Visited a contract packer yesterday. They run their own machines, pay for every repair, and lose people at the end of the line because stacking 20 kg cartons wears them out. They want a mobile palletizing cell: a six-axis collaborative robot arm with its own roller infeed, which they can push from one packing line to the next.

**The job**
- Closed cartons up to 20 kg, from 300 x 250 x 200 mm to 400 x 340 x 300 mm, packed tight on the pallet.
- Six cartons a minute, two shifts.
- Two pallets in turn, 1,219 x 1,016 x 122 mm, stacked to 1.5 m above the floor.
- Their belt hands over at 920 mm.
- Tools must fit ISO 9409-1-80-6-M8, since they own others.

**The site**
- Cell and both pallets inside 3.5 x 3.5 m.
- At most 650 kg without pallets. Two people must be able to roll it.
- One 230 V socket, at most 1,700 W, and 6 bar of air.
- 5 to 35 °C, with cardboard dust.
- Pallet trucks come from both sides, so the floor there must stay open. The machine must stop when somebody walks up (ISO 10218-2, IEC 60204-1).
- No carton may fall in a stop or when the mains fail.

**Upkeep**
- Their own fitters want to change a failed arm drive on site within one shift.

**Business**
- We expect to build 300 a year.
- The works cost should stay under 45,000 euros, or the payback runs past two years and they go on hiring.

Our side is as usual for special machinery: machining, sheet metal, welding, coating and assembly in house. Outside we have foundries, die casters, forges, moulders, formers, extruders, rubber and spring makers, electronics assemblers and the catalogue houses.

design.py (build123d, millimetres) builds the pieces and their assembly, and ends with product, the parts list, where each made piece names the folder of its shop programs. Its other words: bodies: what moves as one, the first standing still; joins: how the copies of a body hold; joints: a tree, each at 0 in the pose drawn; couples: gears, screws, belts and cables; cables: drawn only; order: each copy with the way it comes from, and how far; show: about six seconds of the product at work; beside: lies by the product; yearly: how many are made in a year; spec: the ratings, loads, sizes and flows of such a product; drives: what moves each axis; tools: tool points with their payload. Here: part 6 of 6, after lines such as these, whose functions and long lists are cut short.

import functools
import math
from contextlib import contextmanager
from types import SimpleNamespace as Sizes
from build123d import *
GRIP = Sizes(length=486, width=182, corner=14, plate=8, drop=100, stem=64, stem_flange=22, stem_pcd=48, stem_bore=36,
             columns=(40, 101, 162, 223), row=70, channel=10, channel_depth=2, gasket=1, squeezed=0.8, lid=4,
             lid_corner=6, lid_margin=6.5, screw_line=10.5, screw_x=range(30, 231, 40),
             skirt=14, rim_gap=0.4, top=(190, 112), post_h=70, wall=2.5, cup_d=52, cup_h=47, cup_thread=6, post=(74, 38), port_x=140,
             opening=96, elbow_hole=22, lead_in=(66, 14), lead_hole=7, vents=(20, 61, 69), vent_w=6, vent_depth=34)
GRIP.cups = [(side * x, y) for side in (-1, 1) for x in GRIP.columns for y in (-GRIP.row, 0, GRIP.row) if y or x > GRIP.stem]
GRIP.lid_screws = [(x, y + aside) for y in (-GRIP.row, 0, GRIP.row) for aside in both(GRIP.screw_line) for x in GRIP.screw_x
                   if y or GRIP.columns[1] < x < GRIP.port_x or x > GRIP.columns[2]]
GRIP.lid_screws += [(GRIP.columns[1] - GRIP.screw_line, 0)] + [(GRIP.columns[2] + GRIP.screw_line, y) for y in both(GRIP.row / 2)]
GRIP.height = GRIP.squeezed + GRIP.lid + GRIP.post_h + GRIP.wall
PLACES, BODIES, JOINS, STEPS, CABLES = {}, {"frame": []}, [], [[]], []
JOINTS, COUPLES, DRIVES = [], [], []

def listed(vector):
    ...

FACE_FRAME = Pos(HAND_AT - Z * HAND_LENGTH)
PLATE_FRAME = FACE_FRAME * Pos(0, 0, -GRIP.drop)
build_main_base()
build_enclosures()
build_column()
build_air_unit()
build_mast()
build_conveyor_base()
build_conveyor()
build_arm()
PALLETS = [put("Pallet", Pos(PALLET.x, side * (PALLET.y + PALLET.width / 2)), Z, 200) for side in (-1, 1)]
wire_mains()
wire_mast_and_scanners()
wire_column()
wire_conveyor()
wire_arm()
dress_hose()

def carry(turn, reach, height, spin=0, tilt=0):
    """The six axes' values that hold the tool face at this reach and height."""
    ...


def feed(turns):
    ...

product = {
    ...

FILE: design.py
    # Feet and legs are set once, and screws beside the knobs lock mast and outriggers; all are drawn fixed
    # The conveyor's base has the index hole and threads for the in-line layout only, so the conveyor doesn't swivel
    "joints": JOINTS,
    "couples": COUPLES,
    "drives": DRIVES,
    "tools": [{"on": "Tool flange-1", "at": listed(FACE_FRAME.position), "payload_kg": 20}],
    # 230 V 10 A: mains inlet, isolator, breaker, then the two power supplies. The inlet's earth goes straight to a stud of its own,
    #   and on to the breaker's earth terminal; earth wires go from there to both enclosures, their doors and the base.
    # 48 V 30 A: arm power supply, the control computer's fuse and contactors, up the column to the plug at the arm's foot,
    #   and from drive board to drive board with the RS-485 pair:
    #   4 mm2 and XT60 (30 A, 60 A peak) to the elbow; behind its board's 15 A fuse, 1.3 mm2 and XT30 (15 A, 30 A peak) to the wrists and the tool.
    #   Each drive board runs its motor (three pins in its contacts), its brake solenoid (red and black, 12 V) and the encoder head that is soldered under it.
    #   At 28, 17 and 5.5 A in their phases the motors give the rated torques; the peaks take 38, 27 and 10 A. These currents stay on each board:
    #   the rail carries only the power, which the controller holds to 1350 W, and to 700 W beyond the elbow (lifting 50 kg at 1 m/s takes 750 W).
    #   The tool board ends the chain behind a 2 A fuse: it reads the force sensor, and gives 24 V 1 A through the tool socket to both ejectors' valves and switches.
    # 24 V 10 A: cell power supply to the safety controller, which has one cable each to the three scanners, the lamps,
    #   the button box, the valve box, the roller drivers, and the two stop buttons in series.
    #   Each roller driver runs one motor roller.
    # The control computer reads the pallet sensors. It feeds the pendant (12 V), the filter fan (24 V 8 W) and, through the plug at the foot, the light band (24 V 3 W).
    # Stops (IEC 60204-1), each of which also stops the rollers: a scanner makes category 2: the motors slow the arm and hold it, and the 48 V stay on.
    #   A stop button makes category 1: the motors stop the arm, the brake pins drop at rest, and then the contactors open.
    #   The air valves are open without power and need 24 V to let go, so the carton stays held in every stop and when the mains fail;
    #   if the air fails too, the ejectors' non-return valves shut the vacuum in.
    # The arm's harness is loose PTFE wires that twist in the hollow shafts; each run is drawn as one cable
    # The outside hose has slack for palletizing, and comes out of its clips before an axis makes full turns
    "cables": CABLES,
    "order": STEPS[0],
    "beside": PALLETS,
    "show": [{"move": {**carry(0, 1050, 1250), **feed(2)}, "seconds": 0.7},  # pick
             {"move": carry(10, 1050, 1450, 20), "seconds": 0.5},
             {"move": carry(80, 950, 1250, 150, 15), "seconds": 0.9},
             {"move": carry(90, 950, 500, 180), "seconds": 0.8},  # set down on the near pallet
             {"move": carry(80, 1000, 1450, 60), "seconds": 0.8},
             {"move": {**carry(0, 1050, 1250), **feed(4)}, "seconds": 0.9},  # pick
             {"move": carry(-60, 1000, 1450, -140, -15), "seconds": 0.9},
             {"move": carry(-90, 950, 500, -180), "seconds": 0.9}],  # set down on the far pallet
    "spec": {"grams": 500000,
             "volts": 230, "watts": 1700, "mates": [["Tool flange-1", "PCD 80"]],
             "flows": [{"of": "air", "bar": 0.8, "bore": 2.5, "in": listed((PLATE_FRAME * Pos(side * GRIP.columns[-1], GRIP.row, -GRIP.plate - 3)).position),
                        "out": listed((PLATE_FRAME * Pos(side * GRIP.port_x, 0, 12)).position)} for side in (-1, 1)]},  # 0.8 bar of vacuum, not of pressure
}
